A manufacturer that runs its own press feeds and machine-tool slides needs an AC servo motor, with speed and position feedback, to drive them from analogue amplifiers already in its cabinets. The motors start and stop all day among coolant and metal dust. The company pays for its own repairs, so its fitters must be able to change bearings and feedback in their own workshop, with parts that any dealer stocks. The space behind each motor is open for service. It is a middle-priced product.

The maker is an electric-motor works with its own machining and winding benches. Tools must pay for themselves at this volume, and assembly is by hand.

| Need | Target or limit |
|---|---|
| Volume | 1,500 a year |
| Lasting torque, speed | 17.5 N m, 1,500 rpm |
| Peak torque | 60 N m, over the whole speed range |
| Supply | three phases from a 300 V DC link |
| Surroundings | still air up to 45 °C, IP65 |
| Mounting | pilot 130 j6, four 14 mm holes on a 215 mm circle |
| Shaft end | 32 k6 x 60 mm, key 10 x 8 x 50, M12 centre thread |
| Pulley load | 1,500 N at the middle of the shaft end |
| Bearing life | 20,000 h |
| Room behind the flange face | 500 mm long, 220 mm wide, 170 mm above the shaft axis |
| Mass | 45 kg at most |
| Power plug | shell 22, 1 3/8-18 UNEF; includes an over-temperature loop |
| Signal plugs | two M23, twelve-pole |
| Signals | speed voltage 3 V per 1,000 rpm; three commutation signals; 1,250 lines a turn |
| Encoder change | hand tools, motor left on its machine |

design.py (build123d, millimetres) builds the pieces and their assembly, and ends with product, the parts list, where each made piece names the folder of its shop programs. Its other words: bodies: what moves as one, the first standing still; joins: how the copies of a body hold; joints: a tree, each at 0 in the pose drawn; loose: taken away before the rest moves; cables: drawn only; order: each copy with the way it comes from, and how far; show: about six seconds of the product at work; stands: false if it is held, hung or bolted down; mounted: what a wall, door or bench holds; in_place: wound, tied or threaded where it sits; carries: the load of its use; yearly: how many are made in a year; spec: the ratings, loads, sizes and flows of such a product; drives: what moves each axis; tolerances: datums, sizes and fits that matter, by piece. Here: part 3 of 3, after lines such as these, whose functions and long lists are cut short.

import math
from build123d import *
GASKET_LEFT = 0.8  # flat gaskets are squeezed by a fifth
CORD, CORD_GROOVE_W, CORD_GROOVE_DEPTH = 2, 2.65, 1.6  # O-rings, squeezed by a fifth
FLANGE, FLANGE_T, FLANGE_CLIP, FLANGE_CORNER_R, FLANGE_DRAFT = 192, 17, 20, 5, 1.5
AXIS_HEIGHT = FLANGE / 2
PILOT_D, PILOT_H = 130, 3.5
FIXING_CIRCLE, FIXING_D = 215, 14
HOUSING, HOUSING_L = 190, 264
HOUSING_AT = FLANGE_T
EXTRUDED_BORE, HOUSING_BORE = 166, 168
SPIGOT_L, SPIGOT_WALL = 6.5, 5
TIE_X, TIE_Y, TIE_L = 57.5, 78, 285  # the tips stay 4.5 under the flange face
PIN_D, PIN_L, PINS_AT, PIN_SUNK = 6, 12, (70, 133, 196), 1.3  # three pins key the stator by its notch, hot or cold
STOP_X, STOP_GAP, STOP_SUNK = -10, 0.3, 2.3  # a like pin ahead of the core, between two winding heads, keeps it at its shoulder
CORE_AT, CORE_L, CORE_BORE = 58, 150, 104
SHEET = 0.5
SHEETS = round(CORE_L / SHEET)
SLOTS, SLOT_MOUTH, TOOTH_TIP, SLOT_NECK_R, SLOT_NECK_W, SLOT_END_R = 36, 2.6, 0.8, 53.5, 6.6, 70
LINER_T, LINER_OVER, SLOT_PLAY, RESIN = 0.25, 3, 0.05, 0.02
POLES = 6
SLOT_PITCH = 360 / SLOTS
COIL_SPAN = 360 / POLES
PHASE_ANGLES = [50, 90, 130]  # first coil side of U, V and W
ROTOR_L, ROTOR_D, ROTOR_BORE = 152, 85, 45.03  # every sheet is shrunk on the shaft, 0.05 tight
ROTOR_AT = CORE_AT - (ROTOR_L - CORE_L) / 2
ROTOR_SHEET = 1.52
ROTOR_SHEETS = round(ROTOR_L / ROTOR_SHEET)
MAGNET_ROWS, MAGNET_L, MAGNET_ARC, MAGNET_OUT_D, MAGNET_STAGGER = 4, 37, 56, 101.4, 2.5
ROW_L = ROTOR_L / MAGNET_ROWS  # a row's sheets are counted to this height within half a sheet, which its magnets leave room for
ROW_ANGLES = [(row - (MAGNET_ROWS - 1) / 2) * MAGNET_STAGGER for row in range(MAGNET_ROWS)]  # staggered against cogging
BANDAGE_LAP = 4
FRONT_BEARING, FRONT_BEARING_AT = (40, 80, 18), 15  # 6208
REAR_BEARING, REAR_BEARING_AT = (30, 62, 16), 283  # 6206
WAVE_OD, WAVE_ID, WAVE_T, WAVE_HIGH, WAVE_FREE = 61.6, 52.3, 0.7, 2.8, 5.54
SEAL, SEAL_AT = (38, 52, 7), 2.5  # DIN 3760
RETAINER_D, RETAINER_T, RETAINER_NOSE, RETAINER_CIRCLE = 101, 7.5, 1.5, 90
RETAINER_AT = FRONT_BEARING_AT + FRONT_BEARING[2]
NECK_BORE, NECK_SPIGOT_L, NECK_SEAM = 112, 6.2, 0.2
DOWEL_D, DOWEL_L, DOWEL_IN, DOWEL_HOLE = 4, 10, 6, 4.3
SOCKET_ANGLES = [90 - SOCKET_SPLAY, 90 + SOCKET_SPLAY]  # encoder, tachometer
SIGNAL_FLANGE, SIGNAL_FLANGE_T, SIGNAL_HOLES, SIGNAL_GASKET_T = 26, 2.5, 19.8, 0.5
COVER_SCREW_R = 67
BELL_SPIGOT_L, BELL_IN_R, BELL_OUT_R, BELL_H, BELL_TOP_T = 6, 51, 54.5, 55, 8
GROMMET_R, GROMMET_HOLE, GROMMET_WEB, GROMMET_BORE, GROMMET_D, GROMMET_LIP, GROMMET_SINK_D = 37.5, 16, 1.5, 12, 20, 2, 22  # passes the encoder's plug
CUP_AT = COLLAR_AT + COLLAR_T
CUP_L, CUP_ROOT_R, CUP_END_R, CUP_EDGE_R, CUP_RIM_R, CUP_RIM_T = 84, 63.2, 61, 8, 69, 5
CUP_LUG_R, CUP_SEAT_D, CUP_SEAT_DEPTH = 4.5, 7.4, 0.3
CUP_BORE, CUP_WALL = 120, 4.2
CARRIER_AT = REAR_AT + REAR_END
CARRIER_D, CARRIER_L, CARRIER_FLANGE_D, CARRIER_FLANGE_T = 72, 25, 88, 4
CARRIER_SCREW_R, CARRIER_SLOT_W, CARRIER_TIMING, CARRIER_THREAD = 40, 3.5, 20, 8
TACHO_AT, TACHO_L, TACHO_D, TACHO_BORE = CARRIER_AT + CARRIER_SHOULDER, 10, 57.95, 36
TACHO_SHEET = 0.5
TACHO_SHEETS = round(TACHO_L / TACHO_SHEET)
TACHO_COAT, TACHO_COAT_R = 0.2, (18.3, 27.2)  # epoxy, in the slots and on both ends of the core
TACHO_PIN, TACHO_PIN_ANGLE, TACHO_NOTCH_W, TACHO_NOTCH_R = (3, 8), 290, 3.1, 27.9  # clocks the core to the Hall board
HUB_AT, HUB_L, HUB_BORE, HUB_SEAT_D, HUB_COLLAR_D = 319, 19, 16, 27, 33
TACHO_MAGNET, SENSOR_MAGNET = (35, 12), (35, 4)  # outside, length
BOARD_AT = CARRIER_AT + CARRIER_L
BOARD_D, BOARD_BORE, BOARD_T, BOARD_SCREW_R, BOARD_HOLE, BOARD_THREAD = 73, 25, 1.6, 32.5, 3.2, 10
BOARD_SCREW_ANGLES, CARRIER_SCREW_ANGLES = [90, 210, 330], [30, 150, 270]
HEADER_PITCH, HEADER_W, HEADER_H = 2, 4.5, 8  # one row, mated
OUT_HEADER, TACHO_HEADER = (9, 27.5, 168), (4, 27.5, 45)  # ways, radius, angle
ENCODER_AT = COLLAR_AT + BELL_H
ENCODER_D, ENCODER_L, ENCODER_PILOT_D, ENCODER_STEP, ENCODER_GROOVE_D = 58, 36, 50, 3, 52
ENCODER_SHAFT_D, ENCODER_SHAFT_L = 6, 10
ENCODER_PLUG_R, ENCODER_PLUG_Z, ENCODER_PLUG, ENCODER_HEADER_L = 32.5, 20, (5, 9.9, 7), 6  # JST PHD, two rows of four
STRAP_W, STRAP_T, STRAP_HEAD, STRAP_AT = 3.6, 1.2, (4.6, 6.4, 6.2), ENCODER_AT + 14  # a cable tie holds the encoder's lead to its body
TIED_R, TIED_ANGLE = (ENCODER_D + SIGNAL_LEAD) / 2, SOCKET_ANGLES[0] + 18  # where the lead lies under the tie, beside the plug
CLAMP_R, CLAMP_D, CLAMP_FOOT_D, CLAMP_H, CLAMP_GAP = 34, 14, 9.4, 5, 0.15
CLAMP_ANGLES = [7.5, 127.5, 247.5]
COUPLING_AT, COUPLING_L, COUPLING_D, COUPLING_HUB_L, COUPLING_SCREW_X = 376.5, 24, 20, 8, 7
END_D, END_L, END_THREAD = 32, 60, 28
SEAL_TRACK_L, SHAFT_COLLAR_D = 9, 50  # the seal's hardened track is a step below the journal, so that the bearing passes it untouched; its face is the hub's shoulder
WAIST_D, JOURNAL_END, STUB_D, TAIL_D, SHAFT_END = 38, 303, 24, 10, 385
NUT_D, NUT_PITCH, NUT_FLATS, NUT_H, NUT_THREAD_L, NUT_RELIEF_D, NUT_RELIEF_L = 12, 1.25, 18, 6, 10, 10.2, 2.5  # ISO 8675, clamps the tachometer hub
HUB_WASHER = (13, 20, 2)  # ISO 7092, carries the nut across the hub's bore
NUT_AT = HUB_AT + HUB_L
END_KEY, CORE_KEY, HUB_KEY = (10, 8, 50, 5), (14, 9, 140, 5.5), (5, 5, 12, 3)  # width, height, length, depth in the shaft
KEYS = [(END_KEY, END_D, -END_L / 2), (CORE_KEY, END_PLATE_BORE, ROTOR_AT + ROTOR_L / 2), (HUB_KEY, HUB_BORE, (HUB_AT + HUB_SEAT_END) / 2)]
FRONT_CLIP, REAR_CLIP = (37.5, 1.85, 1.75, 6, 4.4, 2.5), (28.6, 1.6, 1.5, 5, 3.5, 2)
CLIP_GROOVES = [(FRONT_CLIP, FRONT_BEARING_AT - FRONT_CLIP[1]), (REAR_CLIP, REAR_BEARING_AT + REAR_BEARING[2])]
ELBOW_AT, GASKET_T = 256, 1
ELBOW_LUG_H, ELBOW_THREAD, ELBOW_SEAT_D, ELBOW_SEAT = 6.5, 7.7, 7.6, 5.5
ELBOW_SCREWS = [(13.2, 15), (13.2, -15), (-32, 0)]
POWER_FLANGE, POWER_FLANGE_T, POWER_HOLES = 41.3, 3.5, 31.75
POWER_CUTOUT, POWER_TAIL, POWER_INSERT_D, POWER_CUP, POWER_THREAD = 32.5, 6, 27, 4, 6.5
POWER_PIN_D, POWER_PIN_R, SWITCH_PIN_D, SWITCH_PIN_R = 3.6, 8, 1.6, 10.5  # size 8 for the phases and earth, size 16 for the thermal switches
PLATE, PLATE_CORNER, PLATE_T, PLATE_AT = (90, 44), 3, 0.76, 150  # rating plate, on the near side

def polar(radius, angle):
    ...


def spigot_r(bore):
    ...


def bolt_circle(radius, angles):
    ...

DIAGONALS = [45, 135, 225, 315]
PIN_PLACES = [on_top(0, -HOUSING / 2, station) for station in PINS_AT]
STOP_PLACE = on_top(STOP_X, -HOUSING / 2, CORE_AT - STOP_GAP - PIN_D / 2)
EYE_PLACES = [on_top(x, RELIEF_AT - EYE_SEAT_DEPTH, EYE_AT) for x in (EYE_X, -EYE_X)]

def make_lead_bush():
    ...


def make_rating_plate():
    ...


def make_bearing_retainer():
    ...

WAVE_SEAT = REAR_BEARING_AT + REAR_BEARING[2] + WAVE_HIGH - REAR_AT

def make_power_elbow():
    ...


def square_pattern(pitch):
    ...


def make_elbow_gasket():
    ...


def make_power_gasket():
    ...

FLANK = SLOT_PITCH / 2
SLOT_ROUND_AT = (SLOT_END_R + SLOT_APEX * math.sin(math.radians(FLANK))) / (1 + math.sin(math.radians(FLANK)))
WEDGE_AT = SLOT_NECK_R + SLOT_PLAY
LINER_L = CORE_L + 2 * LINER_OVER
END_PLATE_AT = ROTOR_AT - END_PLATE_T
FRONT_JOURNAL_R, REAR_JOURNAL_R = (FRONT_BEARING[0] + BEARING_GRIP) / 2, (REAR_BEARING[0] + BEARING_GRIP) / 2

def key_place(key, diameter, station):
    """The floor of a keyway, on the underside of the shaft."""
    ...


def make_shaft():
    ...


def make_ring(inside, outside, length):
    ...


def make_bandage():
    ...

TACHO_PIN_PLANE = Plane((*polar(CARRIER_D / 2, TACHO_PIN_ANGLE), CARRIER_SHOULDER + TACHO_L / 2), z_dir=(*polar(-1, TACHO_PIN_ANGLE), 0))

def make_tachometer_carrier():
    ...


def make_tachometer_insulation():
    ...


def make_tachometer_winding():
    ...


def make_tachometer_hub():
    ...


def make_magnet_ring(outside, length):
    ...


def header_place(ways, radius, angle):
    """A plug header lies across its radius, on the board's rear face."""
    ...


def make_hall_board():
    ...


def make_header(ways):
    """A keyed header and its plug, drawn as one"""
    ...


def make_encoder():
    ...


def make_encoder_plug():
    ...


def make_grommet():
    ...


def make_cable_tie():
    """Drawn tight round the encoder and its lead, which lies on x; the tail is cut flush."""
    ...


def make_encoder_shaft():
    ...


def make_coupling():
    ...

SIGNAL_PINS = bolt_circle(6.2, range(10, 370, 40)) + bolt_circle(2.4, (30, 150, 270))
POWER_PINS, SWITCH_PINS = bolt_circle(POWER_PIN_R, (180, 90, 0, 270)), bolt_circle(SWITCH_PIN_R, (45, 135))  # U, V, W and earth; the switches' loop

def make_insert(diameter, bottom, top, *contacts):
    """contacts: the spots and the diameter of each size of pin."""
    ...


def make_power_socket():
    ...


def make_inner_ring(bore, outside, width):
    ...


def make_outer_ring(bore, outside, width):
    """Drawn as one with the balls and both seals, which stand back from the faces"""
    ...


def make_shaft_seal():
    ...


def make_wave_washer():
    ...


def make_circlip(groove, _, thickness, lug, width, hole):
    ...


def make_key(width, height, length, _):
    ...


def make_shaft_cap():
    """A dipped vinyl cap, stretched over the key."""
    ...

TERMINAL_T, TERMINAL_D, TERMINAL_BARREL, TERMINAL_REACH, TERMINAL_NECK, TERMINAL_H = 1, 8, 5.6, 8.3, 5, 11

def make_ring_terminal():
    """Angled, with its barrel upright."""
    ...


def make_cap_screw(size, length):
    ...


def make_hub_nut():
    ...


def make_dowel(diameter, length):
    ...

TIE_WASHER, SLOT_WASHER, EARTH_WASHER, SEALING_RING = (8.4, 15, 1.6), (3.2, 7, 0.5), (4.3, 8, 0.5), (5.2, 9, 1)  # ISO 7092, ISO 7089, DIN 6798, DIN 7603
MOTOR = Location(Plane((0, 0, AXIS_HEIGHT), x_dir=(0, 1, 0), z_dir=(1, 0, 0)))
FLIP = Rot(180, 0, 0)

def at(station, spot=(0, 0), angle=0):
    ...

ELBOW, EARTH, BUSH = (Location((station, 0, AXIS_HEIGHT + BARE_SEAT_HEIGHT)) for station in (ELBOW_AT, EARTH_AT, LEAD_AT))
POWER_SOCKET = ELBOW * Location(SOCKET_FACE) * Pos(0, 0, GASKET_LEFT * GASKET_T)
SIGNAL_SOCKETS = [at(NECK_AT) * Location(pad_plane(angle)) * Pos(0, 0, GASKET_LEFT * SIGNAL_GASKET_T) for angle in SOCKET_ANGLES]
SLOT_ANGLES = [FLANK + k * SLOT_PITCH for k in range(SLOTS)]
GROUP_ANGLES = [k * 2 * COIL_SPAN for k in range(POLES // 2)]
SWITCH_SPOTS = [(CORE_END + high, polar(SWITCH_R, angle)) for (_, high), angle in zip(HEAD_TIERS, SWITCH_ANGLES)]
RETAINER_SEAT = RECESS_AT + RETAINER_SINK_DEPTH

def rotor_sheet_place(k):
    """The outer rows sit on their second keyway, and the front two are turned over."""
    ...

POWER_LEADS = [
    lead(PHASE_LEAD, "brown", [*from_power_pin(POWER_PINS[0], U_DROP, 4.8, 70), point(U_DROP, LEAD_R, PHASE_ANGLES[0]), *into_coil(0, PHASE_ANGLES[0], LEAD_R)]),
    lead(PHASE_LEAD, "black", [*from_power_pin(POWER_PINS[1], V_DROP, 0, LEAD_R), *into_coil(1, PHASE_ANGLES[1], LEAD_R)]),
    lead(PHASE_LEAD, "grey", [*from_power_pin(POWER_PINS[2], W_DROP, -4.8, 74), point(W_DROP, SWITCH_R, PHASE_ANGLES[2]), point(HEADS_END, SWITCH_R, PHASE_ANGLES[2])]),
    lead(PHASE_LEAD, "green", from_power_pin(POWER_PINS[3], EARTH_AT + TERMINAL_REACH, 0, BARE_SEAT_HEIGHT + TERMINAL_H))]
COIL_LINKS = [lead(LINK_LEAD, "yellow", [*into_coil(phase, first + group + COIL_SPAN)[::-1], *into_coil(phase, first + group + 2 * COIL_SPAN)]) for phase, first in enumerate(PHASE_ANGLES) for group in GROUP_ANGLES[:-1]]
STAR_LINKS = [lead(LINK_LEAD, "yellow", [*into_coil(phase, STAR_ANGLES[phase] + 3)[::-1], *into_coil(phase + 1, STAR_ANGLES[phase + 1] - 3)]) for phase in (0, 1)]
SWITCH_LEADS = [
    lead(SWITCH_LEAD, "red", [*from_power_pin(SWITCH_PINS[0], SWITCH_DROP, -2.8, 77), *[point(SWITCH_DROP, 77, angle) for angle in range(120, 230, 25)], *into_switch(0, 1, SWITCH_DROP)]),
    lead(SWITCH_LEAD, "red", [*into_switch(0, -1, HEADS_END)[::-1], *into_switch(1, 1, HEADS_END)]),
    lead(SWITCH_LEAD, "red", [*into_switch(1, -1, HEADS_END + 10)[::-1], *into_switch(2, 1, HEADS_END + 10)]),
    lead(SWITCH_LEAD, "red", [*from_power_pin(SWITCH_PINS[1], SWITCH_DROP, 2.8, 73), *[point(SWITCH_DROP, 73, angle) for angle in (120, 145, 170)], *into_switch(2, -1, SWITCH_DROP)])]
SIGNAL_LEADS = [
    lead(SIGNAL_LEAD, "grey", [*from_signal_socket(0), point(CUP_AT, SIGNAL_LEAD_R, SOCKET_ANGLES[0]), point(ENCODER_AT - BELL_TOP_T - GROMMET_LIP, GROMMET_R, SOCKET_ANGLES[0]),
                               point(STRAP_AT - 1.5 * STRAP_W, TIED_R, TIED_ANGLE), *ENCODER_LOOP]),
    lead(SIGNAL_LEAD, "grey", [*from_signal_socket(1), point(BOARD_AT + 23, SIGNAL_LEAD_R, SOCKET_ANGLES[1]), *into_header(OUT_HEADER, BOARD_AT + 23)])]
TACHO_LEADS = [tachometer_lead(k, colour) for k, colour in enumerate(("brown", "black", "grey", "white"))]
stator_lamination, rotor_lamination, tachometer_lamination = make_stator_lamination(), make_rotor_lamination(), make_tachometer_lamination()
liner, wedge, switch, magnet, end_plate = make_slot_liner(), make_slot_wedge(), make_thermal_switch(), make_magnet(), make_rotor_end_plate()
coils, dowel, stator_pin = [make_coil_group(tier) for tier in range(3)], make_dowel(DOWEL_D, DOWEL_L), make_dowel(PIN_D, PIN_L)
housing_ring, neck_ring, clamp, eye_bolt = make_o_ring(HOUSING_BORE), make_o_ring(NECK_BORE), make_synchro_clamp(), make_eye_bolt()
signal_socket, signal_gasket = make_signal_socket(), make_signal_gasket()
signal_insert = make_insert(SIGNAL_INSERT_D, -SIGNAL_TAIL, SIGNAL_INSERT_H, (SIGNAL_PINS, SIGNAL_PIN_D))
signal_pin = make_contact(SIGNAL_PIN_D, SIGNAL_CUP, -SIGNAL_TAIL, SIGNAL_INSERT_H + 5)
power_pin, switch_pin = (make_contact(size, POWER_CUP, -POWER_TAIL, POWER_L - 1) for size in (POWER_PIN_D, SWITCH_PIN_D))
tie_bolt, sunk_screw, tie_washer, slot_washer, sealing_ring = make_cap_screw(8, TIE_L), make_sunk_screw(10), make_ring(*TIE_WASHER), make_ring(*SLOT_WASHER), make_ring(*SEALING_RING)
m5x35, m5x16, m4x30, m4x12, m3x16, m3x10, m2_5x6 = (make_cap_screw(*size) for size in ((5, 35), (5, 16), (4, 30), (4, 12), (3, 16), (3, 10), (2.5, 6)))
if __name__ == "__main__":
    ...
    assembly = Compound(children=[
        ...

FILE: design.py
        *[at(CUP_AT + CUP_RIM_T - CUP_SEAT_DEPTH, spot) * m4x30 for spot in bolt_circle(COVER_SCREW_R, DIAGONALS)],  # Cup screw, thread lock
        *[at(HOUSING_AT) * place * Rot(0, 0, 90) * eye_bolt for place in EYE_PLACES],  # Lifting eye
        Location((PLATE_AT, -HOUSING / 2, AXIS_HEIGHT), (90, 0, 0)) * make_rating_plate(),  # Rating plate-1

        *[at(CORE_AT + k * SHEET) * stator_lamination for k in range(SHEETS)],  # Stator lamination
        *[at(CORE_AT - LINER_OVER, polar(SLOT_ROUND_AT, angle), angle) * liner for angle in SLOT_ANGLES],  # Slot liner
        *[at(CORE_AT - LINER_OVER, polar(WEDGE_AT, angle), angle) * wedge for angle in SLOT_ANGLES],  # Slot wedge
        *[at(CORE_AT, angle=PHASE_ANGLES[0] + angle) * coils[0] for angle in GROUP_ANGLES],  # Stator winding U
        *[at(CORE_AT, angle=PHASE_ANGLES[1] + angle) * coils[1] for angle in GROUP_ANGLES],  # Stator winding V
        *[at(CORE_AT, angle=PHASE_ANGLES[2] + angle) * coils[2] for angle in GROUP_ANGLES],  # Stator winding W
        *[at(*spot) * switch for spot in SWITCH_SPOTS],  # Thermal switch
        *[at(HOUSING_AT) * place * Pos(0, 0, PIN_SUNK) * stator_pin for place in PIN_PLACES],  # Stator pin
        at(HOUSING_AT) * STOP_PLACE * Pos(0, 0, STOP_SUNK) * stator_pin,  # Stator pin

        at(0) * make_shaft(),  # Shaft-1
        *[rotor_sheet_place(k) * rotor_lamination for k in range(ROTOR_SHEETS)],  # Rotor lamination
        *[at(station) * end_plate for station in (END_PLATE_AT, ROTOR_AT + ROTOR_L)],  # Rotor end plate
        *[at(ROTOR_AT + (row + 0.5) * ROW_L - MAGNET_L / 2, angle=pole * COIL_SPAN + angle) * magnet for row, angle in enumerate(ROW_ANGLES) for pole in range(POLES)],  # Rotor magnet
        at(ROTOR_AT - BANDAGE_LAP) * make_bandage(),  # Rotor bandage-1
        MOTOR * key_place(*KEYS[0]) * make_key(*END_KEY),  # Output key-1
        MOTOR * key_place(*KEYS[1]) * make_key(*CORE_KEY),  # Rotor key-1
        MOTOR * key_place(*KEYS[2]) * make_key(*HUB_KEY),  # Hub key-1
        at(0) * make_shaft_cap(),  # Shaft cap-1

        at(FRONT_BEARING_AT) * make_inner_ring(*FRONT_BEARING),  # Front bearing inner ring-1
        at(FRONT_BEARING_AT) * make_outer_ring(*FRONT_BEARING),  # Front bearing outer ring-1
        at(REAR_BEARING_AT) * make_inner_ring(*REAR_BEARING),  # Rear bearing inner ring-1
        at(REAR_BEARING_AT) * make_outer_ring(*REAR_BEARING),  # Rear bearing outer ring-1
        at(FRONT_BEARING_AT - FRONT_CLIP[2]) * make_circlip(*FRONT_CLIP),  # Front circlip-1
        at(CLIP_GROOVES[1][1]) * make_circlip(*REAR_CLIP),  # Rear circlip-1
        at(RETAINER_AT) * make_bearing_retainer(),  # Bearing retainer-1
        *[at(RETAINER_SEAT, spot) * FLIP * sealing_ring for spot in bolt_circle(RETAINER_CIRCLE / 2, DIAGONALS)],  # Retainer sealing ring
        *[at(RETAINER_SEAT - SEALING_RING[2], spot) * FLIP * m5x35 for spot in bolt_circle(RETAINER_CIRCLE / 2, DIAGONALS)],  # Retainer screw, thread lock
        at(REAR_BEARING_AT + REAR_BEARING[2]) * make_wave_washer(),  # Wave spring washer-1
        at(SEAL_AT + SEAL[2]) * FLIP * make_shaft_seal(),  # Shaft seal-1

        ELBOW * make_power_elbow(),  # Power elbow-1
        ELBOW * make_elbow_gasket(),  # Elbow gasket-1
        BUSH * make_lead_bush(),  # Lead bush-1
        *[ELBOW * Pos(x, y, ELBOW_SEAT) * m4x12 for x, y in ELBOW_SCREWS],  # Elbow screw, thread lock
        POWER_SOCKET * Pos(0, 0, -GASKET_LEFT * GASKET_T) * make_power_gasket(),  # Power socket gasket-1
        POWER_SOCKET * make_power_socket(),  # Power socket-1
        POWER_SOCKET * make_insert(POWER_INSERT_D, -POWER_TAIL, POWER_FLANGE_T + 1, (POWER_PINS, POWER_PIN_D), (SWITCH_PINS, SWITCH_PIN_D)),  # Power socket insert-1
        *[POWER_SOCKET * Pos(spot) * power_pin for spot in POWER_PINS],  # Power socket contact
        *[POWER_SOCKET * Pos(spot) * switch_pin for spot in SWITCH_PINS],  # Power socket signal contact
        *[POWER_SOCKET * Pos(x, y, POWER_FLANGE_T) * sunk_screw for x, y in square_pattern(POWER_HOLES)],  # Power socket screw, thread lock
        EARTH * make_ring_terminal(),  # Earth terminal-1
        EARTH * Pos(0, 0, TERMINAL_T) * make_ring(*EARTH_WASHER),  # Earth lock washer-1
        EARTH * Pos(0, 0, TERMINAL_T + EARTH_WASHER[2]) * make_cap_screw(4, 8),  # Earth screw-1

        at(CARRIER_AT) * make_tachometer_carrier(),  # Tachometer carrier-1
        *[at(CARRIER_AT + CARRIER_FLANGE_T, spot) * slot_washer for spot in bolt_circle(CARRIER_SCREW_R, CARRIER_SCREW_ANGLES)],  # Carrier washer
        *[at(CARRIER_AT + CARRIER_FLANGE_T + SLOT_WASHER[2], spot) * m3x10 for spot in bolt_circle(CARRIER_SCREW_R, CARRIER_SCREW_ANGLES)],  # Carrier screw, thread lock
        *[at(TACHO_AT + k * TACHO_SHEET) * tachometer_lamination for k in range(TACHO_SHEETS)],  # Tachometer lamination
        at(CARRIER_AT) * Location(TACHO_PIN_PLANE) * make_dowel(*TACHO_PIN),  # Tachometer pin-1
        at(TACHO_AT) * make_tachometer_insulation(),  # Tachometer insulation-1
        at(TACHO_AT) * make_tachometer_winding(),  # Tachometer winding-1
        at(HUB_AT) * make_tachometer_hub(),  # Tachometer hub-1
        at(HUB_AT) * make_magnet_ring(*TACHO_MAGNET),  # Tachometer magnet-1
        at(HUB_AT + HUB_L - SENSOR_MAGNET[1]) * make_magnet_ring(*SENSOR_MAGNET),  # Sensor magnet-1
        at(NUT_AT) * make_ring(*HUB_WASHER),  # Hub washer-1
        at(NUT_AT + HUB_WASHER[2]) * make_hub_nut(),  # Hub nut, thread lock-1
        at(BOARD_AT) * make_hall_board(),  # Hall board-1
        at(BOARD_AT) * header_place(*OUT_HEADER) * make_header(OUT_HEADER[0]),  # Feedback plug-1
        at(BOARD_AT) * header_place(*TACHO_HEADER) * make_header(TACHO_HEADER[0]),  # Tachometer plug-1
        *[at(BOARD_AT + BOARD_T, spot) * m3x10 for spot in bolt_circle(BOARD_SCREW_R, BOARD_SCREW_ANGLES)],  # Board screw, thread lock

        at(ENCODER_AT, angle=SOCKET_ANGLES[0]) * make_encoder(),  # Encoder-1
        at(ENCODER_AT + ENCODER_PLUG_Z, polar(ENCODER_PLUG_R, SOCKET_ANGLES[0]), SOCKET_ANGLES[0]) * make_encoder_plug(),  # Encoder plug-1
        at(ENCODER_AT - BELL_TOP_T, polar(GROMMET_R, SOCKET_ANGLES[0])) * make_grommet(),  # Encoder grommet-1
        at(STRAP_AT, angle=TIED_ANGLE) * make_cable_tie(),  # Cable tie-1
        at(ENCODER_AT - ENCODER_STEP - ENCODER_SHAFT_L) * make_encoder_shaft(),  # Encoder shaft-1
        at(COUPLING_AT) * make_coupling(),  # Bellows coupling-1

        *[at(ENCODER_AT, polar(CLAMP_R, angle), angle) * clamp for angle in CLAMP_ANGLES],  # Encoder clamp
        *[at(ENCODER_AT + CLAMP_H, spot) * m3x10 for spot in bolt_circle(CLAMP_R, CLAMP_ANGLES)],  # Clamp screw, thread lock
        *[place * Pos(0, 0, -GASKET_LEFT * SIGNAL_GASKET_T) * signal_gasket for place in SIGNAL_SOCKETS],  # Signal socket gasket
        *[place * signal_socket for place in SIGNAL_SOCKETS],  # Signal socket
        *[place * signal_insert for place in SIGNAL_SOCKETS],  # Signal socket insert
        *[place * Pos(spot) * signal_pin for place in SIGNAL_SOCKETS for spot in SIGNAL_PINS],  # Signal socket contact
        *[place * Pos(x, y, SIGNAL_FLANGE_T) * m2_5x6 for place in SIGNAL_SOCKETS for x, y in square_pattern(SIGNAL_HOLES)],  # Signal socket screw, thread lock
    ])


def copies(name, count):
    return [f"{name}-{k + 1}" for k in range(count)]


def made(name, material, finish, **more):
    return {name: {"folder": name.lower().replace(" ", "_"), "material": material, "finish": finish, **more}}


def bought(name, sold_as, material, finish, grams, **more):
    return {name: {"bought": sold_as, "material": material, "finish": finish, "grams": grams, **more}}


def put(names, way, travel):
    return {"put": [names] if isinstance(names, str) else names, "from": [round(v, 3) for v in way], "travel": travel}


def fits(datums, rounds, position=0.05, roughness=1.6):
    return {"general": "ISO 2768-mK", "datums": datums, "features": [{"at": spot, "size": band, "position": position, "ra": roughness} for spot, band in rounds]}


def outward(place):
    return tuple(Plane(place).z_dir)


def stacked(names):
    return [{"put": names[:1]}] + [put(name, REAR, 2) for name in names[1:]]


FRONT, REAR, UP, DOWN, NEAR = (-1, 0, 0), (1, 0, 0), (0, 0, 1), (0, 0, -1), (0, -1, 0)
STATOR_STACK, ROTOR_STACK, TACHO_STACK = copies("Stator lamination", SHEETS), copies("Rotor lamination", ROTOR_SHEETS), copies("Tachometer lamination", TACHO_SHEETS)
LINERS, WEDGES, MAGNETS = copies("Slot liner", SLOTS), copies("Slot wedge", SLOTS), copies("Rotor magnet", POLES * MAGNET_ROWS)
STATOR_PINS = copies("Stator pin", len(PINS_AT) + 1)
WINDINGS = [copies(f"Stator winding {phase}", len(GROUP_ANGLES)) for phase in "UVW"]
COIL_SIDES = [(int((first + angle + span + way * FLANK) // SLOT_PITCH) % SLOTS, name)
              for names, first in zip(WINDINGS, PHASE_ANGLES) for name, angle in zip(names, GROUP_ANGLES) for span in (0, COIL_SPAN) for way in (1, -1)]
SIGNAL_CONTACTS = copies("Signal socket contact", 2 * len(SIGNAL_PINS))
SIGNAL_UNITS = [[f"Signal socket-{k + 1}", f"Signal socket insert-{k + 1}", *SIGNAL_CONTACTS[k * len(SIGNAL_PINS):(k + 1) * len(SIGNAL_PINS)]] for k in (0, 1)]
POWER_UNIT = ["Power socket-1", "Power socket insert-1", *copies("Power socket contact", len(POWER_PINS)), *copies("Power socket signal contact", len(SWITCH_PINS))]
ROTOR = ["Shaft-1", *ROTOR_STACK, *MAGNETS, *copies("Rotor end plate", 2), "Rotor bandage-1", "Output key-1", "Rotor key-1", "Hub key-1", "Front bearing inner ring-1", "Rear bearing inner ring-1",
         "Front circlip-1", "Rear circlip-1", "Hub washer-1", "Hub nut, thread lock-1", "Tachometer hub-1", "Tachometer magnet-1", "Sensor magnet-1", "Bellows coupling-1", "Encoder shaft-1"]
PAINT = "#23252b paint"
CASTING, SILICON_STEEL, WIRE = "aluminium A356", "electrical steel M400-50A", "enamelled copper wire, class F"
POWER_NAME = "servo power box socket, shell 22, 500 V, IP65, crimp contacts: 3 + PE of size 8 for 46 A, 2 of size 16; PE bonded to the shell"
SIGNAL_NAME = "flange socket M23, 12 crimp contacts, 60 V 7 A, IP67"
ENCODER_NAME = "incremental optical encoder 58 mm, synchro flange, 1250 lines, 5 V 0.1 A, for use up to 110 C, with keyed 8-way plug"
HEADER_NAME = f"keyed header and plug, one row at {HEADER_PITCH} mm, 100 V 2 A, for use up to 125 C"
MOTOR_GRADE = "clearance C3, FKM seals, polyurea grease for 160 C"
FRONT_BEARING_NAME, REAR_BEARING_NAME = f"deep groove ball bearing 6208-2RS, 40 x 80 x 18, {MOTOR_GRADE}", f"deep groove ball bearing 6206-2RS, 30 x 62 x 16, {MOTOR_GRADE}"

product = {
    "name": "Brushless AC servo motor with tachometer and encoder",
    "yearly": 1500,
    "pieces": {
        **made("Housing", "aluminium 6063-T6", PAINT),
        **made("Front shield", CASTING, PAINT),
        **made("Rear shield", CASTING, PAINT),
        **made("Feedback housing", CASTING, PAINT),
        **made("Encoder adapter", CASTING, PAINT),
        **made("Encoder cup", CASTING, PAINT),
        **made("Power elbow", CASTING, PAINT),
        **made("Rating plate", "aluminium 5052-H32", "aluminium"),
        **made("Stator lamination", SILICON_STEEL, "steel"),
        **made("Slot liner", "PET", "white plastic"),
        **made("Slot wedge", "PET", "white plastic"),
        **made("Shaft", "steel C45", "steel"),
        **made("Rotor lamination", "steel DC01", "steel"),
        **made("Rotor end plate", "brass C260", "brass"),
        **made("Bearing retainer", "mild steel S235", "steel"),
        **made("Tachometer carrier", "aluminium 6061-T6", "aluminium"),
        **made("Tachometer lamination", SILICON_STEEL, "steel"),
        **made("Tachometer hub", "free-cutting steel 11SMnPb30", "steel"),
        **made("Hall board", "FR4", "green plastic"),
        **made("Lead bush", "PTFE", "white plastic"),
        **made("Elbow gasket", "rubber FKM", "black rubber"),
        **made("Power socket gasket", "rubber FKM", "black rubber"),
        **made("Signal socket gasket", "rubber FKM", "black rubber"),
        **bought("Stator winding U", f"{WIRE}, 4 x 1.0 in hand, 2 coils of 16 turns, phase U", "copper", "copper", 432),
        **bought("Stator winding V", f"{WIRE}, 4 x 1.0 in hand, 2 coils of 16 turns, phase V", "copper", "copper", 467),
        **bought("Stator winding W", f"{WIRE}, 4 x 1.0 in hand, 2 coils of 16 turns, phase W", "copper", "copper", 493),
        **bought("Tachometer winding", f"{WIRE}, 0.315, 9 coils of 62 turns, three phases, 3 V per 1000 rpm", "copper", "copper", 29),
        **bought("Tachometer insulation", f"epoxy resin for slot insulation, class F, {TACHO_COAT} thick", "epoxy resin", "blue plastic", 1.3),
        **bought("Thermal switch", "bimetal thermal switch 145 C, normally closed, 250 V 2.5 A", "steel", "white plastic", 2),
        **bought("Rotor magnet", f"ferrite arc magnet Y40, {MAGNET_ARC} degrees x {MAGNET_L} x 8.2, magnetised parallel, Br 0.45 T, HcJ 350 kA/m", "ferrite", "dark grey", 68),
        **bought("Rotor bandage", "resin-bonded glass banding tape 0.3 x 20, two layers", "glass fibre", "#d9c98c plastic", 55),
        **bought("Tachometer magnet", "bonded Sm2Co17 ring magnet 35 x 27 x 12, Br 0.65 T, -0.035 %/K, 150 C, six poles on the rim", "samarium cobalt", "dark grey", 32),
        **bought("Sensor magnet", "ferrite ring magnet 35 x 27 x 4, six poles on the face", "ferrite", "dark grey", 8),
        **bought("Front bearing inner ring", FRONT_BEARING_NAME, "bearing steel", "steel", 120),
        **bought("Front bearing outer ring", FRONT_BEARING_NAME, "bearing steel", "steel", 250),
        **bought("Rear bearing inner ring", REAR_BEARING_NAME, "bearing steel", "steel", 65),
        **bought("Rear bearing outer ring", REAR_BEARING_NAME, "bearing steel", "steel", 135),
        **bought("Wave spring washer", f"wave spring washer for bearing 6206, 61.6 x 52.3 x 0.7, free height {WAVE_FREE}, 120 N", "spring steel", "bright steel", 4.6),
        **bought("Front circlip", "shaft circlip DIN 471 40 x 1.75, groove 37.5 x 1.85", "spring steel", "blackened spring steel", 6, flexible=True),
        **bought("Rear circlip", "shaft circlip DIN 471 30 x 1.5, groove 28.6 x 1.6", "spring steel", "blackened spring steel", 3.3, flexible=True),
        **bought("Shaft seal", "rotary shaft seal 38 x 52 x 7, type A, FKM", "rubber FKM", "brown rubber", 14),
        **bought("Output key", "parallel key DIN6885 A 10 x 8 x 50, steel C45", "steel C45", "bright steel", 30),
        **bought("Rotor key", "parallel key DIN6885 A 14 x 9 x 140, steel C45", "steel C45", "bright steel", 135),
        **bought("Hub key", "parallel key DIN6885 A 5 x 5 x 12, steel C45", "steel C45", "bright steel", 2.1),
        **bought("Shaft cap", "dipped vinyl shaft cap 32 x 65", "TPE", "#f03c50 plastic", 19),
        **bought("Lifting eye", "eye bolt DIN580 M8, 140 kg, steel C15E", "forged steel C15E", "blackened steel", 47, threads=[{"male": True, "d": 8, "pitch": 1.25, "from": [0, 0, -13], "to": [0, 0, 0]}]),
        **bought("Power socket", POWER_NAME, "aluminium", "nickel", 24),
        **bought("Power socket insert", POWER_NAME, "PBT-GF30 V0", "black plastic", 9),
        **bought("Power socket contact", POWER_NAME, "brass", "silver", 2.9),
        **bought("Power socket signal contact", POWER_NAME, "brass", "silver", 0.6),
        **bought("Signal socket", SIGNAL_NAME, "zinc", "nickel", 26),
        **bought("Signal socket insert", SIGNAL_NAME, "PBT-GF30 V0", "black plastic", 5),
        **bought("Signal socket contact", SIGNAL_NAME, "brass", "gold", 0.2),
        **bought("Feedback plug", f"{HEADER_NAME}, 9 ways", "PBT-GF30 V0", "white plastic", 1),
        **bought("Tachometer plug", f"{HEADER_NAME}, 4 ways", "PBT-GF30 V0", "white plastic", 0.5),
        **bought("Earth terminal", "crimp ring terminal M4, bare, angled 90 degrees, 4-6 mm2", "copper, tinned", "tin", 1.5),
        **bought("Earth lock washer", "serrated lock washer DIN 6798 A 4.3", "spring steel", "zinc steel", 0.2),
        **bought("Tie bolt washer", "washer ISO 7092 8.4 x 15 x 1.6, 300 HV", "steel", PAINT, 1.5),
        **bought("Hub washer", "washer ISO 7092 13 x 20 x 2, 300 HV", "steel", "zinc steel", 2.8),
        **bought("Encoder", ENCODER_NAME, "aluminium", "aluminium", 280),
        **bought("Encoder shaft", ENCODER_NAME, "stainless steel 303", "steel", 4.6),
        **bought("Encoder plug", ENCODER_NAME, "PA6", "white plastic", 0.4),
        **bought("Encoder grommet", "silicone grommet, 180 C, hole 16, bore 12, panel 1.5", "silicone rubber", "black rubber", 1.2),
        **bought("Cable tie", f"cable tie {STRAP_W} x 300, nylon PA46 for 150 C, 180 N", "PA46", "white plastic", 1.1, flexible=True),
        **bought("Retainer sealing ring", "flat sealing ring DIN 7603 5 x 9 x 1, copper", "copper", "copper", 0.4),
        **bought("Encoder clamp", "eccentric synchro clamp for 58 mm encoders, M3", "stainless steel 303", "steel", 3),
        **bought("Bellows coupling", "bellows coupling 20 x 24 with clamp hubs, bores 10 and 6", "stainless steel 304", "steel", 16),
        "Housing O-ring": {"bought": f"ORING {HOUSING_BORE - 2 * CORD}x{CORD}", "material": "rubber FKM"},
        "Neck O-ring": {"bought": f"ORING {NECK_BORE - 2 * CORD}x{CORD}", "material": "rubber FKM"},
        "Cup O-ring": {"bought": f"ORING {CUP_BORE - 2 * CORD}x{CORD}", "material": "rubber FKM"},
        **bought("Tie bolt, thread lock", f"socket head tie bolt M8 x {TIE_L}, 10.9", "steel", PAINT, 120, threads=[{"male": True, "d": 8, "pitch": 1.25, "from": [0, 0, 28 - TIE_L], "to": [0, 0, -TIE_L]}]),
        "Retainer screw, thread lock": {"bought": "ISO4762 M5x35"},
        "Neck screw, thread lock": {"bought": "ISO4762 M5x16"},
        "Cup screw, thread lock": {"bought": "ISO4762 M4x30", "finish": PAINT},
        "Elbow screw, thread lock": {"bought": "ISO4762 M4x12", "finish": PAINT},
        "Earth screw": {"bought": "ISO4762 M4x8"},
        "Power socket screw, thread lock": {"bought": "ISO10642 M3x10", "finish": PAINT},
        "Carrier screw, thread lock": {"bought": "ISO4762 M3x10"},
        "Board screw, thread lock": {"bought": "ISO4762 M3x10"},
        "Clamp screw, thread lock": {"bought": "ISO4762 M3x10"},
        "Signal socket screw, thread lock": {"bought": "ISO4762 M2.5x6", "finish": PAINT},
        "Adapter screw, thread lock": {"bought": "ISO4762 M3x16"},
        "Hub nut, thread lock": {"bought": f"ISO4035 M{NUT_D}x{NUT_PITCH}"},
        "Carrier washer": {"bought": "ISO7089 M3"},
        "Stator pin": {"bought": f"ISO2338 {PIN_D}x{PIN_L}"},
        "Neck dowel": {"bought": f"ISO2338 {DOWEL_D}x{DOWEL_L}"},
        "Shield dowel": {"bought": f"ISO2338 {DOWEL_D}x{DOWEL_L}"},
        "Tachometer pin": {"bought": f"ISO2338 {TACHO_PIN[0]}x{TACHO_PIN[1]}"},
    },
    "bodies": {"frame": ["Housing-1"], "rotor": ROTOR, "cap": ["Shaft cap-1"]},
    "joins": [
        # The two stacks of electrical steel are bonded by their baking varnish.
        *[[a, b, "glue"] for stack in (STATOR_STACK, TACHO_STACK) for a, b in zip(stack, stack[1:])],
        # The core is bonded into the housing over its whole rim with a heat-conducting epoxy for 180 C, centred by a mandrel in its bore. It cures at 150 C, so the housing shrinks onto it and stays tight in service.
        [STATOR_STACK[0], "Housing-1", "glue"], [STATOR_STACK[SHEETS // 3], "Housing-1", "glue"],
        # The rotor's sheets and end plates are shrunk on at 250 C. The key clocks them; their grip takes the torque without lash.
        *[[name, "Shaft-1", "press"] for name in ROTOR_STACK],
        *[[name, STATOR_STACK[0], "glue"] for name in LINERS],
        *[[names[slot], coil, "glue"] for slot, coil in COIL_SIDES for names in (LINERS, WEDGES)],
        ["Thermal switch-1", "Stator winding U-2", "glue"], ["Thermal switch-2", "Stator winding V-2", "glue"], ["Thermal switch-3", "Stator winding W-1", "glue"],
        *[[name, "Housing-1", "press"] for name in STATOR_PINS],  # retaining compound seals them too
        *[[name, "Housing-1", "press"] for name in copies("Shield dowel", 2)], ["Tachometer pin-1", "Tachometer carrier-1", "press"],
        ["Neck dowel-1", "Rear shield-1", "press"], ["Shaft seal-1", "Front shield-1", "press"], ["Rating plate-1", "Housing-1", "glue"],
        *[[name, "Shaft-1", "press"] for name in ("Rotor end plate-1", "Rotor end plate-2", "Front bearing inner ring-1", "Rear bearing inner ring-1", "Output key-1", "Rotor key-1", "Hub key-1")],
        *[[name, "Shaft-1", "snap"] for name in ("Front circlip-1", "Rear circlip-1")],
        *[[name, ROTOR_STACK[(2 * (k // POLES) + 1) * ROTOR_SHEETS // (2 * MAGNET_ROWS)], "glue"] for k, name in enumerate(MAGNETS)],
        # The bandage is wound on under tension, and bonds by its own resin.
        *[["Rotor bandage-1", name, "glue"] for name in MAGNETS + copies("Rotor end plate", 2)],
        # Both rings are glued on unmagnetised, and then magnetised together in a fixture that holds the hub by its keyway.
        ["Tachometer magnet-1", "Tachometer hub-1", "glue"], ["Sensor magnet-1", "Tachometer hub-1", "glue"],
        *[[sheet, "Tachometer carrier-1", "glue"] for sheet in TACHO_STACK[TACHO_SHEETS // 4:]],
        ["Tachometer insulation-1", TACHO_STACK[0], "glue"], ["Tachometer winding-1", "Tachometer insulation-1", "glue"],
        ["Feedback plug-1", "Hall board-1", "solder"], ["Tachometer plug-1", "Hall board-1", "solder"],
        ["Bellows coupling-1", "Shaft-1", "clamp"], ["Bellows coupling-1", "Encoder shaft-1", "clamp"], *[[name, "Encoder-1", "clamp"] for name in copies("Encoder clamp", 3)],
        ["Cable tie-1", "Encoder-1", "tie"],
    ],
    "joints": [
        {"name": "shaft", "type": "hinge", "on": "frame", "moves": "rotor", "at": [0, 0, AXIS_HEIGHT], "axis": REAR},
        # The transit cap sticks on the shaft end, not on the frame, and is pulled off and laid aside before the shaft turns
        {"name": "cap", "type": "slide", "on": "frame", "moves": "cap", "at": [-END_L, 0, AXIS_HEIGHT], "axis": FRONT, "range": [0, END_L + 10], "loose": True},
    ],
    # 96 turns a phase give 1.29 N m per A rms cold and 1.03 with the magnets at 120 C. A phase has 0.27 ohm cold, and the copper loses 340 W at the rated torque.
    # In still air of 45 C the winding then reaches about 115 C on a machine's flange, and 137 C with no flange to cool it.
    "drives": [{"joint": "shaft", "by": ["Stator winding U-1", "Rotor magnet-1"], "rated": 17.5, "peak": 60, "speed": 1500 * 6, "brake": False}],
    # Rails; all come from the amplifier and the control in the cabinet. The fuses and the current limit are there, and so is the stop circuit, which brakes the motor and opens its contactor.
    #   Three phases from a 300 V link, 17 A rms lasting and 58 A for a moment: power socket's contacts, rated 46 A, 4 mm2 ETFE leads, three coil groups a phase in series, star point.
    #   Earth: power socket, whose earth contact is bonded to its shell, 4 mm2 lead, ring terminal on the housing's bare seat. Elbow, shields and feedback housings take it through their machined, unpainted seats.
    #   24 V 10 mA monitoring loop: power socket, the three thermal switches in series, and back.
    #   15 V 60 mA: near signal socket, nine-core lead, Hall board. The same lead returns three Hall signals, three tachometer phases and their star point.
    #   Tachometer winding: four leads to its plug on the Hall board.
    #   5 V 100 mA: far signal socket, screened lead, grommet, encoder plug. The same lead returns tracks A, B and the index.
    "cables": POWER_LEADS + COIL_LINKS + STAR_LINKS + SWITCH_LEADS + SIGNAL_LEADS + TACHO_LEADS,
    # Between these steps the stator is laced and impregnated, the rotor is balanced by drilling its end plates, the carrier is turned in its slots for timing, and the coupling is clamped
    # through the adapter's window. The stator's leads come with their contacts crimped on: they go up through the bush while the housing is open, and click into the power socket's insert.
    # Each signal socket comes as a tested harness with its plug, which passes the cut-out and, for the encoder, the grommet
    "order": [
        {"group": "stator", "steps": [
            *stacked(STATOR_STACK), put(LINERS, REAR, LINER_L + 5),
            put(WEDGES, REAR, LINER_L + 5),  # the coil inserter pushes each wedge in along with its coil
            *[{"put": names, "in_place": "wound"} for names in WINDINGS], put(copies("Thermal switch", 3), REAR, 35)]},
        {"group": "rotor", "steps": [
            {"put": ["Shaft-1"]}, put("Rotor end plate-1", REAR, 340), put(["Rotor key-1", "Hub key-1"], DOWN, 12),
            *[put(name, REAR, round(SHAFT_END - ROTOR_AT - k * ROTOR_SHEET + 2)) for k, name in enumerate(ROTOR_STACK)], put("Rotor end plate-2", REAR, 180),
            *[put(name, (0, *polar(1, k % POLES * COIL_SPAN + ROW_ANGLES[k // POLES])), 20) for k, name in enumerate(MAGNETS)],
            {"put": ["Rotor bandage-1"], "in_place": "wound"},
            put(["Rear bearing inner ring-1", "Rear bearing outer ring-1"], REAR, 105), put("Rear circlip-1", REAR, 90),
            put("Bearing retainer-1", FRONT, 105), put(["Front bearing inner ring-1", "Front bearing outer ring-1"], FRONT, 95), put("Front circlip-1", FRONT, 80),
            {"group": "front shield", "steps": [{"put": ["Front shield-1"]}, put("Housing O-ring-1", REAR, 20), put("Shaft seal-1", FRONT, 15)]},
            put("@front shield", FRONT, 100), put(copies("Retainer sealing ring", 4), FRONT, 10), put(copies("Retainer screw, thread lock", 4), FRONT, 50)]},
        {"group": "rear shield", "steps": [
            {"put": ["Rear shield-1"]}, put("Housing O-ring-2", FRONT, 10), put("Neck O-ring-1", REAR, 10), put("Neck dowel-1", REAR, 10), put("Wave spring washer-1", FRONT, 35)]},
        {"group": "tachometer", "steps": [
            {"group": "tachometer core", "steps": [*stacked(TACHO_STACK), {"put": ["Tachometer insulation-1"], "in_place": "poured"}, {"put": ["Tachometer winding-1"], "in_place": "wound"}]},
            {"put": ["Tachometer carrier-1"]}, put("Tachometer pin-1", (0, *polar(1, TACHO_PIN_ANGLE)), 10), put("@tachometer core", REAR, 30)]},
        {"group": "tachometer rotor", "steps": [{"put": ["Tachometer hub-1"]}, put("Tachometer magnet-1", FRONT, 15), put("Sensor magnet-1", REAR, 8)]},
        {"group": "board", "steps": [{"put": ["Hall board-1"]}, put(["Feedback plug-1", "Tachometer plug-1"], REAR, 5)]},
        {"group": "adapter", "steps": [{"put": ["Encoder adapter-1"]}, put("Neck O-ring-2", FRONT, 10), put("Cup O-ring-1", REAR, 40), put("Encoder grommet-1", REAR, 12)]},
        {"group": "encoder", "steps": [{"put": ["Encoder-1", "Encoder shaft-1", "Encoder plug-1"]}, put("Bellows coupling-1", FRONT, 12)]},
        {"put": ["Housing-1"]}, put(STATOR_PINS[:-1], DOWN, 16), put("@stator", FRONT, 240), put(STATOR_PINS[-1], DOWN, 16), put("Shield dowel-1", FRONT, 10), put("Shield dowel-2", REAR, 10),
        put("Lead bush-1", UP, 20), put("Earth terminal-1", UP, 10), put("Earth lock washer-1", UP, 15), put("Earth screw-1", UP, 20),
        put("@rotor", FRONT, 375), put("@rear shield", REAR, 125),
        # The tie bolts are tightened crosswise to 12 N m and no more: the warm housing stretches them further.
        put(copies("Tie bolt washer", 4), REAR, 25), put(copies("Tie bolt, thread lock", 4), REAR, TIE_L + 25),
        put("Elbow gasket-1", UP, 15), put("Power elbow-1", UP, 15), put(copies("Elbow screw, thread lock", len(ELBOW_SCREWS)), UP, 65),
        put("Power socket gasket-1", FRONT, 10), put(POWER_UNIT, FRONT, 15), put(copies("Power socket screw, thread lock", 4), FRONT, 35),
        put("@tachometer", REAR, 80), put(copies("Carrier washer", 3), REAR, 40), put(copies("Carrier screw, thread lock", 3), REAR, 50),
        put("@tachometer rotor", REAR, 70), put("Hub washer-1", REAR, 50), put("Hub nut, thread lock-1", REAR, 50),
        put("@board", REAR, 50), put(copies("Board screw, thread lock", 3), REAR, 25),
        put("Feedback housing-1", REAR, 80), put(copies("Neck screw, thread lock", 4), REAR, 55),
        *[step for k, place in enumerate(SIGNAL_SOCKETS) for step in (
            put(f"Signal socket gasket-{k + 1}", outward(place), 15), put(SIGNAL_UNITS[k], outward(place), 20),
            put(copies("Signal socket screw, thread lock", 8)[4 * k:4 * k + 4], outward(place), 32))],
        put("@adapter", REAR, 45), put(copies("Adapter screw, thread lock", 2), REAR, 55), put("@encoder", REAR, 35),
        *[{"put": [name], "path": [[0, *polar(3, angle)], [40, 0, 0]]} for name, angle in zip(copies("Encoder clamp", 3), CLAMP_ANGLES)], put(copies("Clamp screw, thread lock", 3), REAR, 45),
        {"put": ["Cable tie-1"], "in_place": "tied"}, put("Encoder cup-1", REAR, 80), put(copies("Cup screw, thread lock", 4), REAR, 110),
        put("Rating plate-1", NEAR, 10), put(copies("Lifting eye", 2), UP, 50), put("Output key-1", DOWN, 12), put("Shaft cap-1", FRONT, END_L + 10),
    ],
    "show": [{"move": {"cap": END_L + 10}, "seconds": 1}, {"move": {"shaft": 90}, "seconds": 0.6}, {"move": {"shaft": 180}, "seconds": 0.6},
             {"move": {"shaft": 1260}, "seconds": 2.2, "steady": True}, {"move": {"shaft": 0}, "seconds": 1.8}],
    "tolerances": {
        "Housing": fits([(HOUSING / 2 - 5, 0, 0), (HOUSING_BORE / 2, 0, HOUSING_L / 2)], [((HOUSING_BORE / 2, 0, HOUSING_L / 2), "H7"), ((HOUSING_BORE / 2, 0, HOUSING_L - SPIGOT_L / 2), "H7")]),
        "Front shield": fits([(HOUSING / 2 - 5, 0, 0), (PILOT_D / 2, 0, -1)],
                             [((PILOT_D / 2, 0, -1), "js6"), ((spigot_r(HOUSING_BORE), 0, FLANGE_T + 1), "js7"), ((FRONT_BEARING[1] / 2, 0, RETAINER_AT - 5), "H6"), ((SEAL[1] / 2, 0, SEAL_AT + 2), "H8")]),
        "Rear shield": fits([(HOUSING / 2 - 5, 0, 0), (spigot_r(HOUSING_BORE), 0, -1)], [((spigot_r(HOUSING_BORE), 0, -1), "js7"), ((REAR_BEARING[1] / 2, 0, WAVE_SEAT / 2), "H7")]),
        "Shaft": fits([(SHAFT_COLLAR_D / 2 - 2, 0, RETAINER_AT), (FRONT_JOURNAL_R, 0, RETAINER_AT - 5)],
                      [((END_D / 2, 0, -END_L / 2), [0, 0.018]), ((FRONT_JOURNAL_R, 0, RETAINER_AT - 5), "h5"), ((REAR_JOURNAL_R, 0, REAR_BEARING_AT + 5), "h5")], 0.02, 0.8),
    },
    "stands": False,
    "mounted": ["Front shield-1"],
    "carries": [{"on": ["Shaft-1"], "newtons": 1500}],
    "spec": {"grams": 36000, "size": [522, 203, 247], "volts": 300, "watts": 2750, "ip": 65, "rpm": 1500, "ambient": 45,
             "mates": [["Front shield-1", f"PCD {FIXING_CIRCLE}"]],
             "loads": [{"joint": "shaft", "newton_metres": 60}]},
}
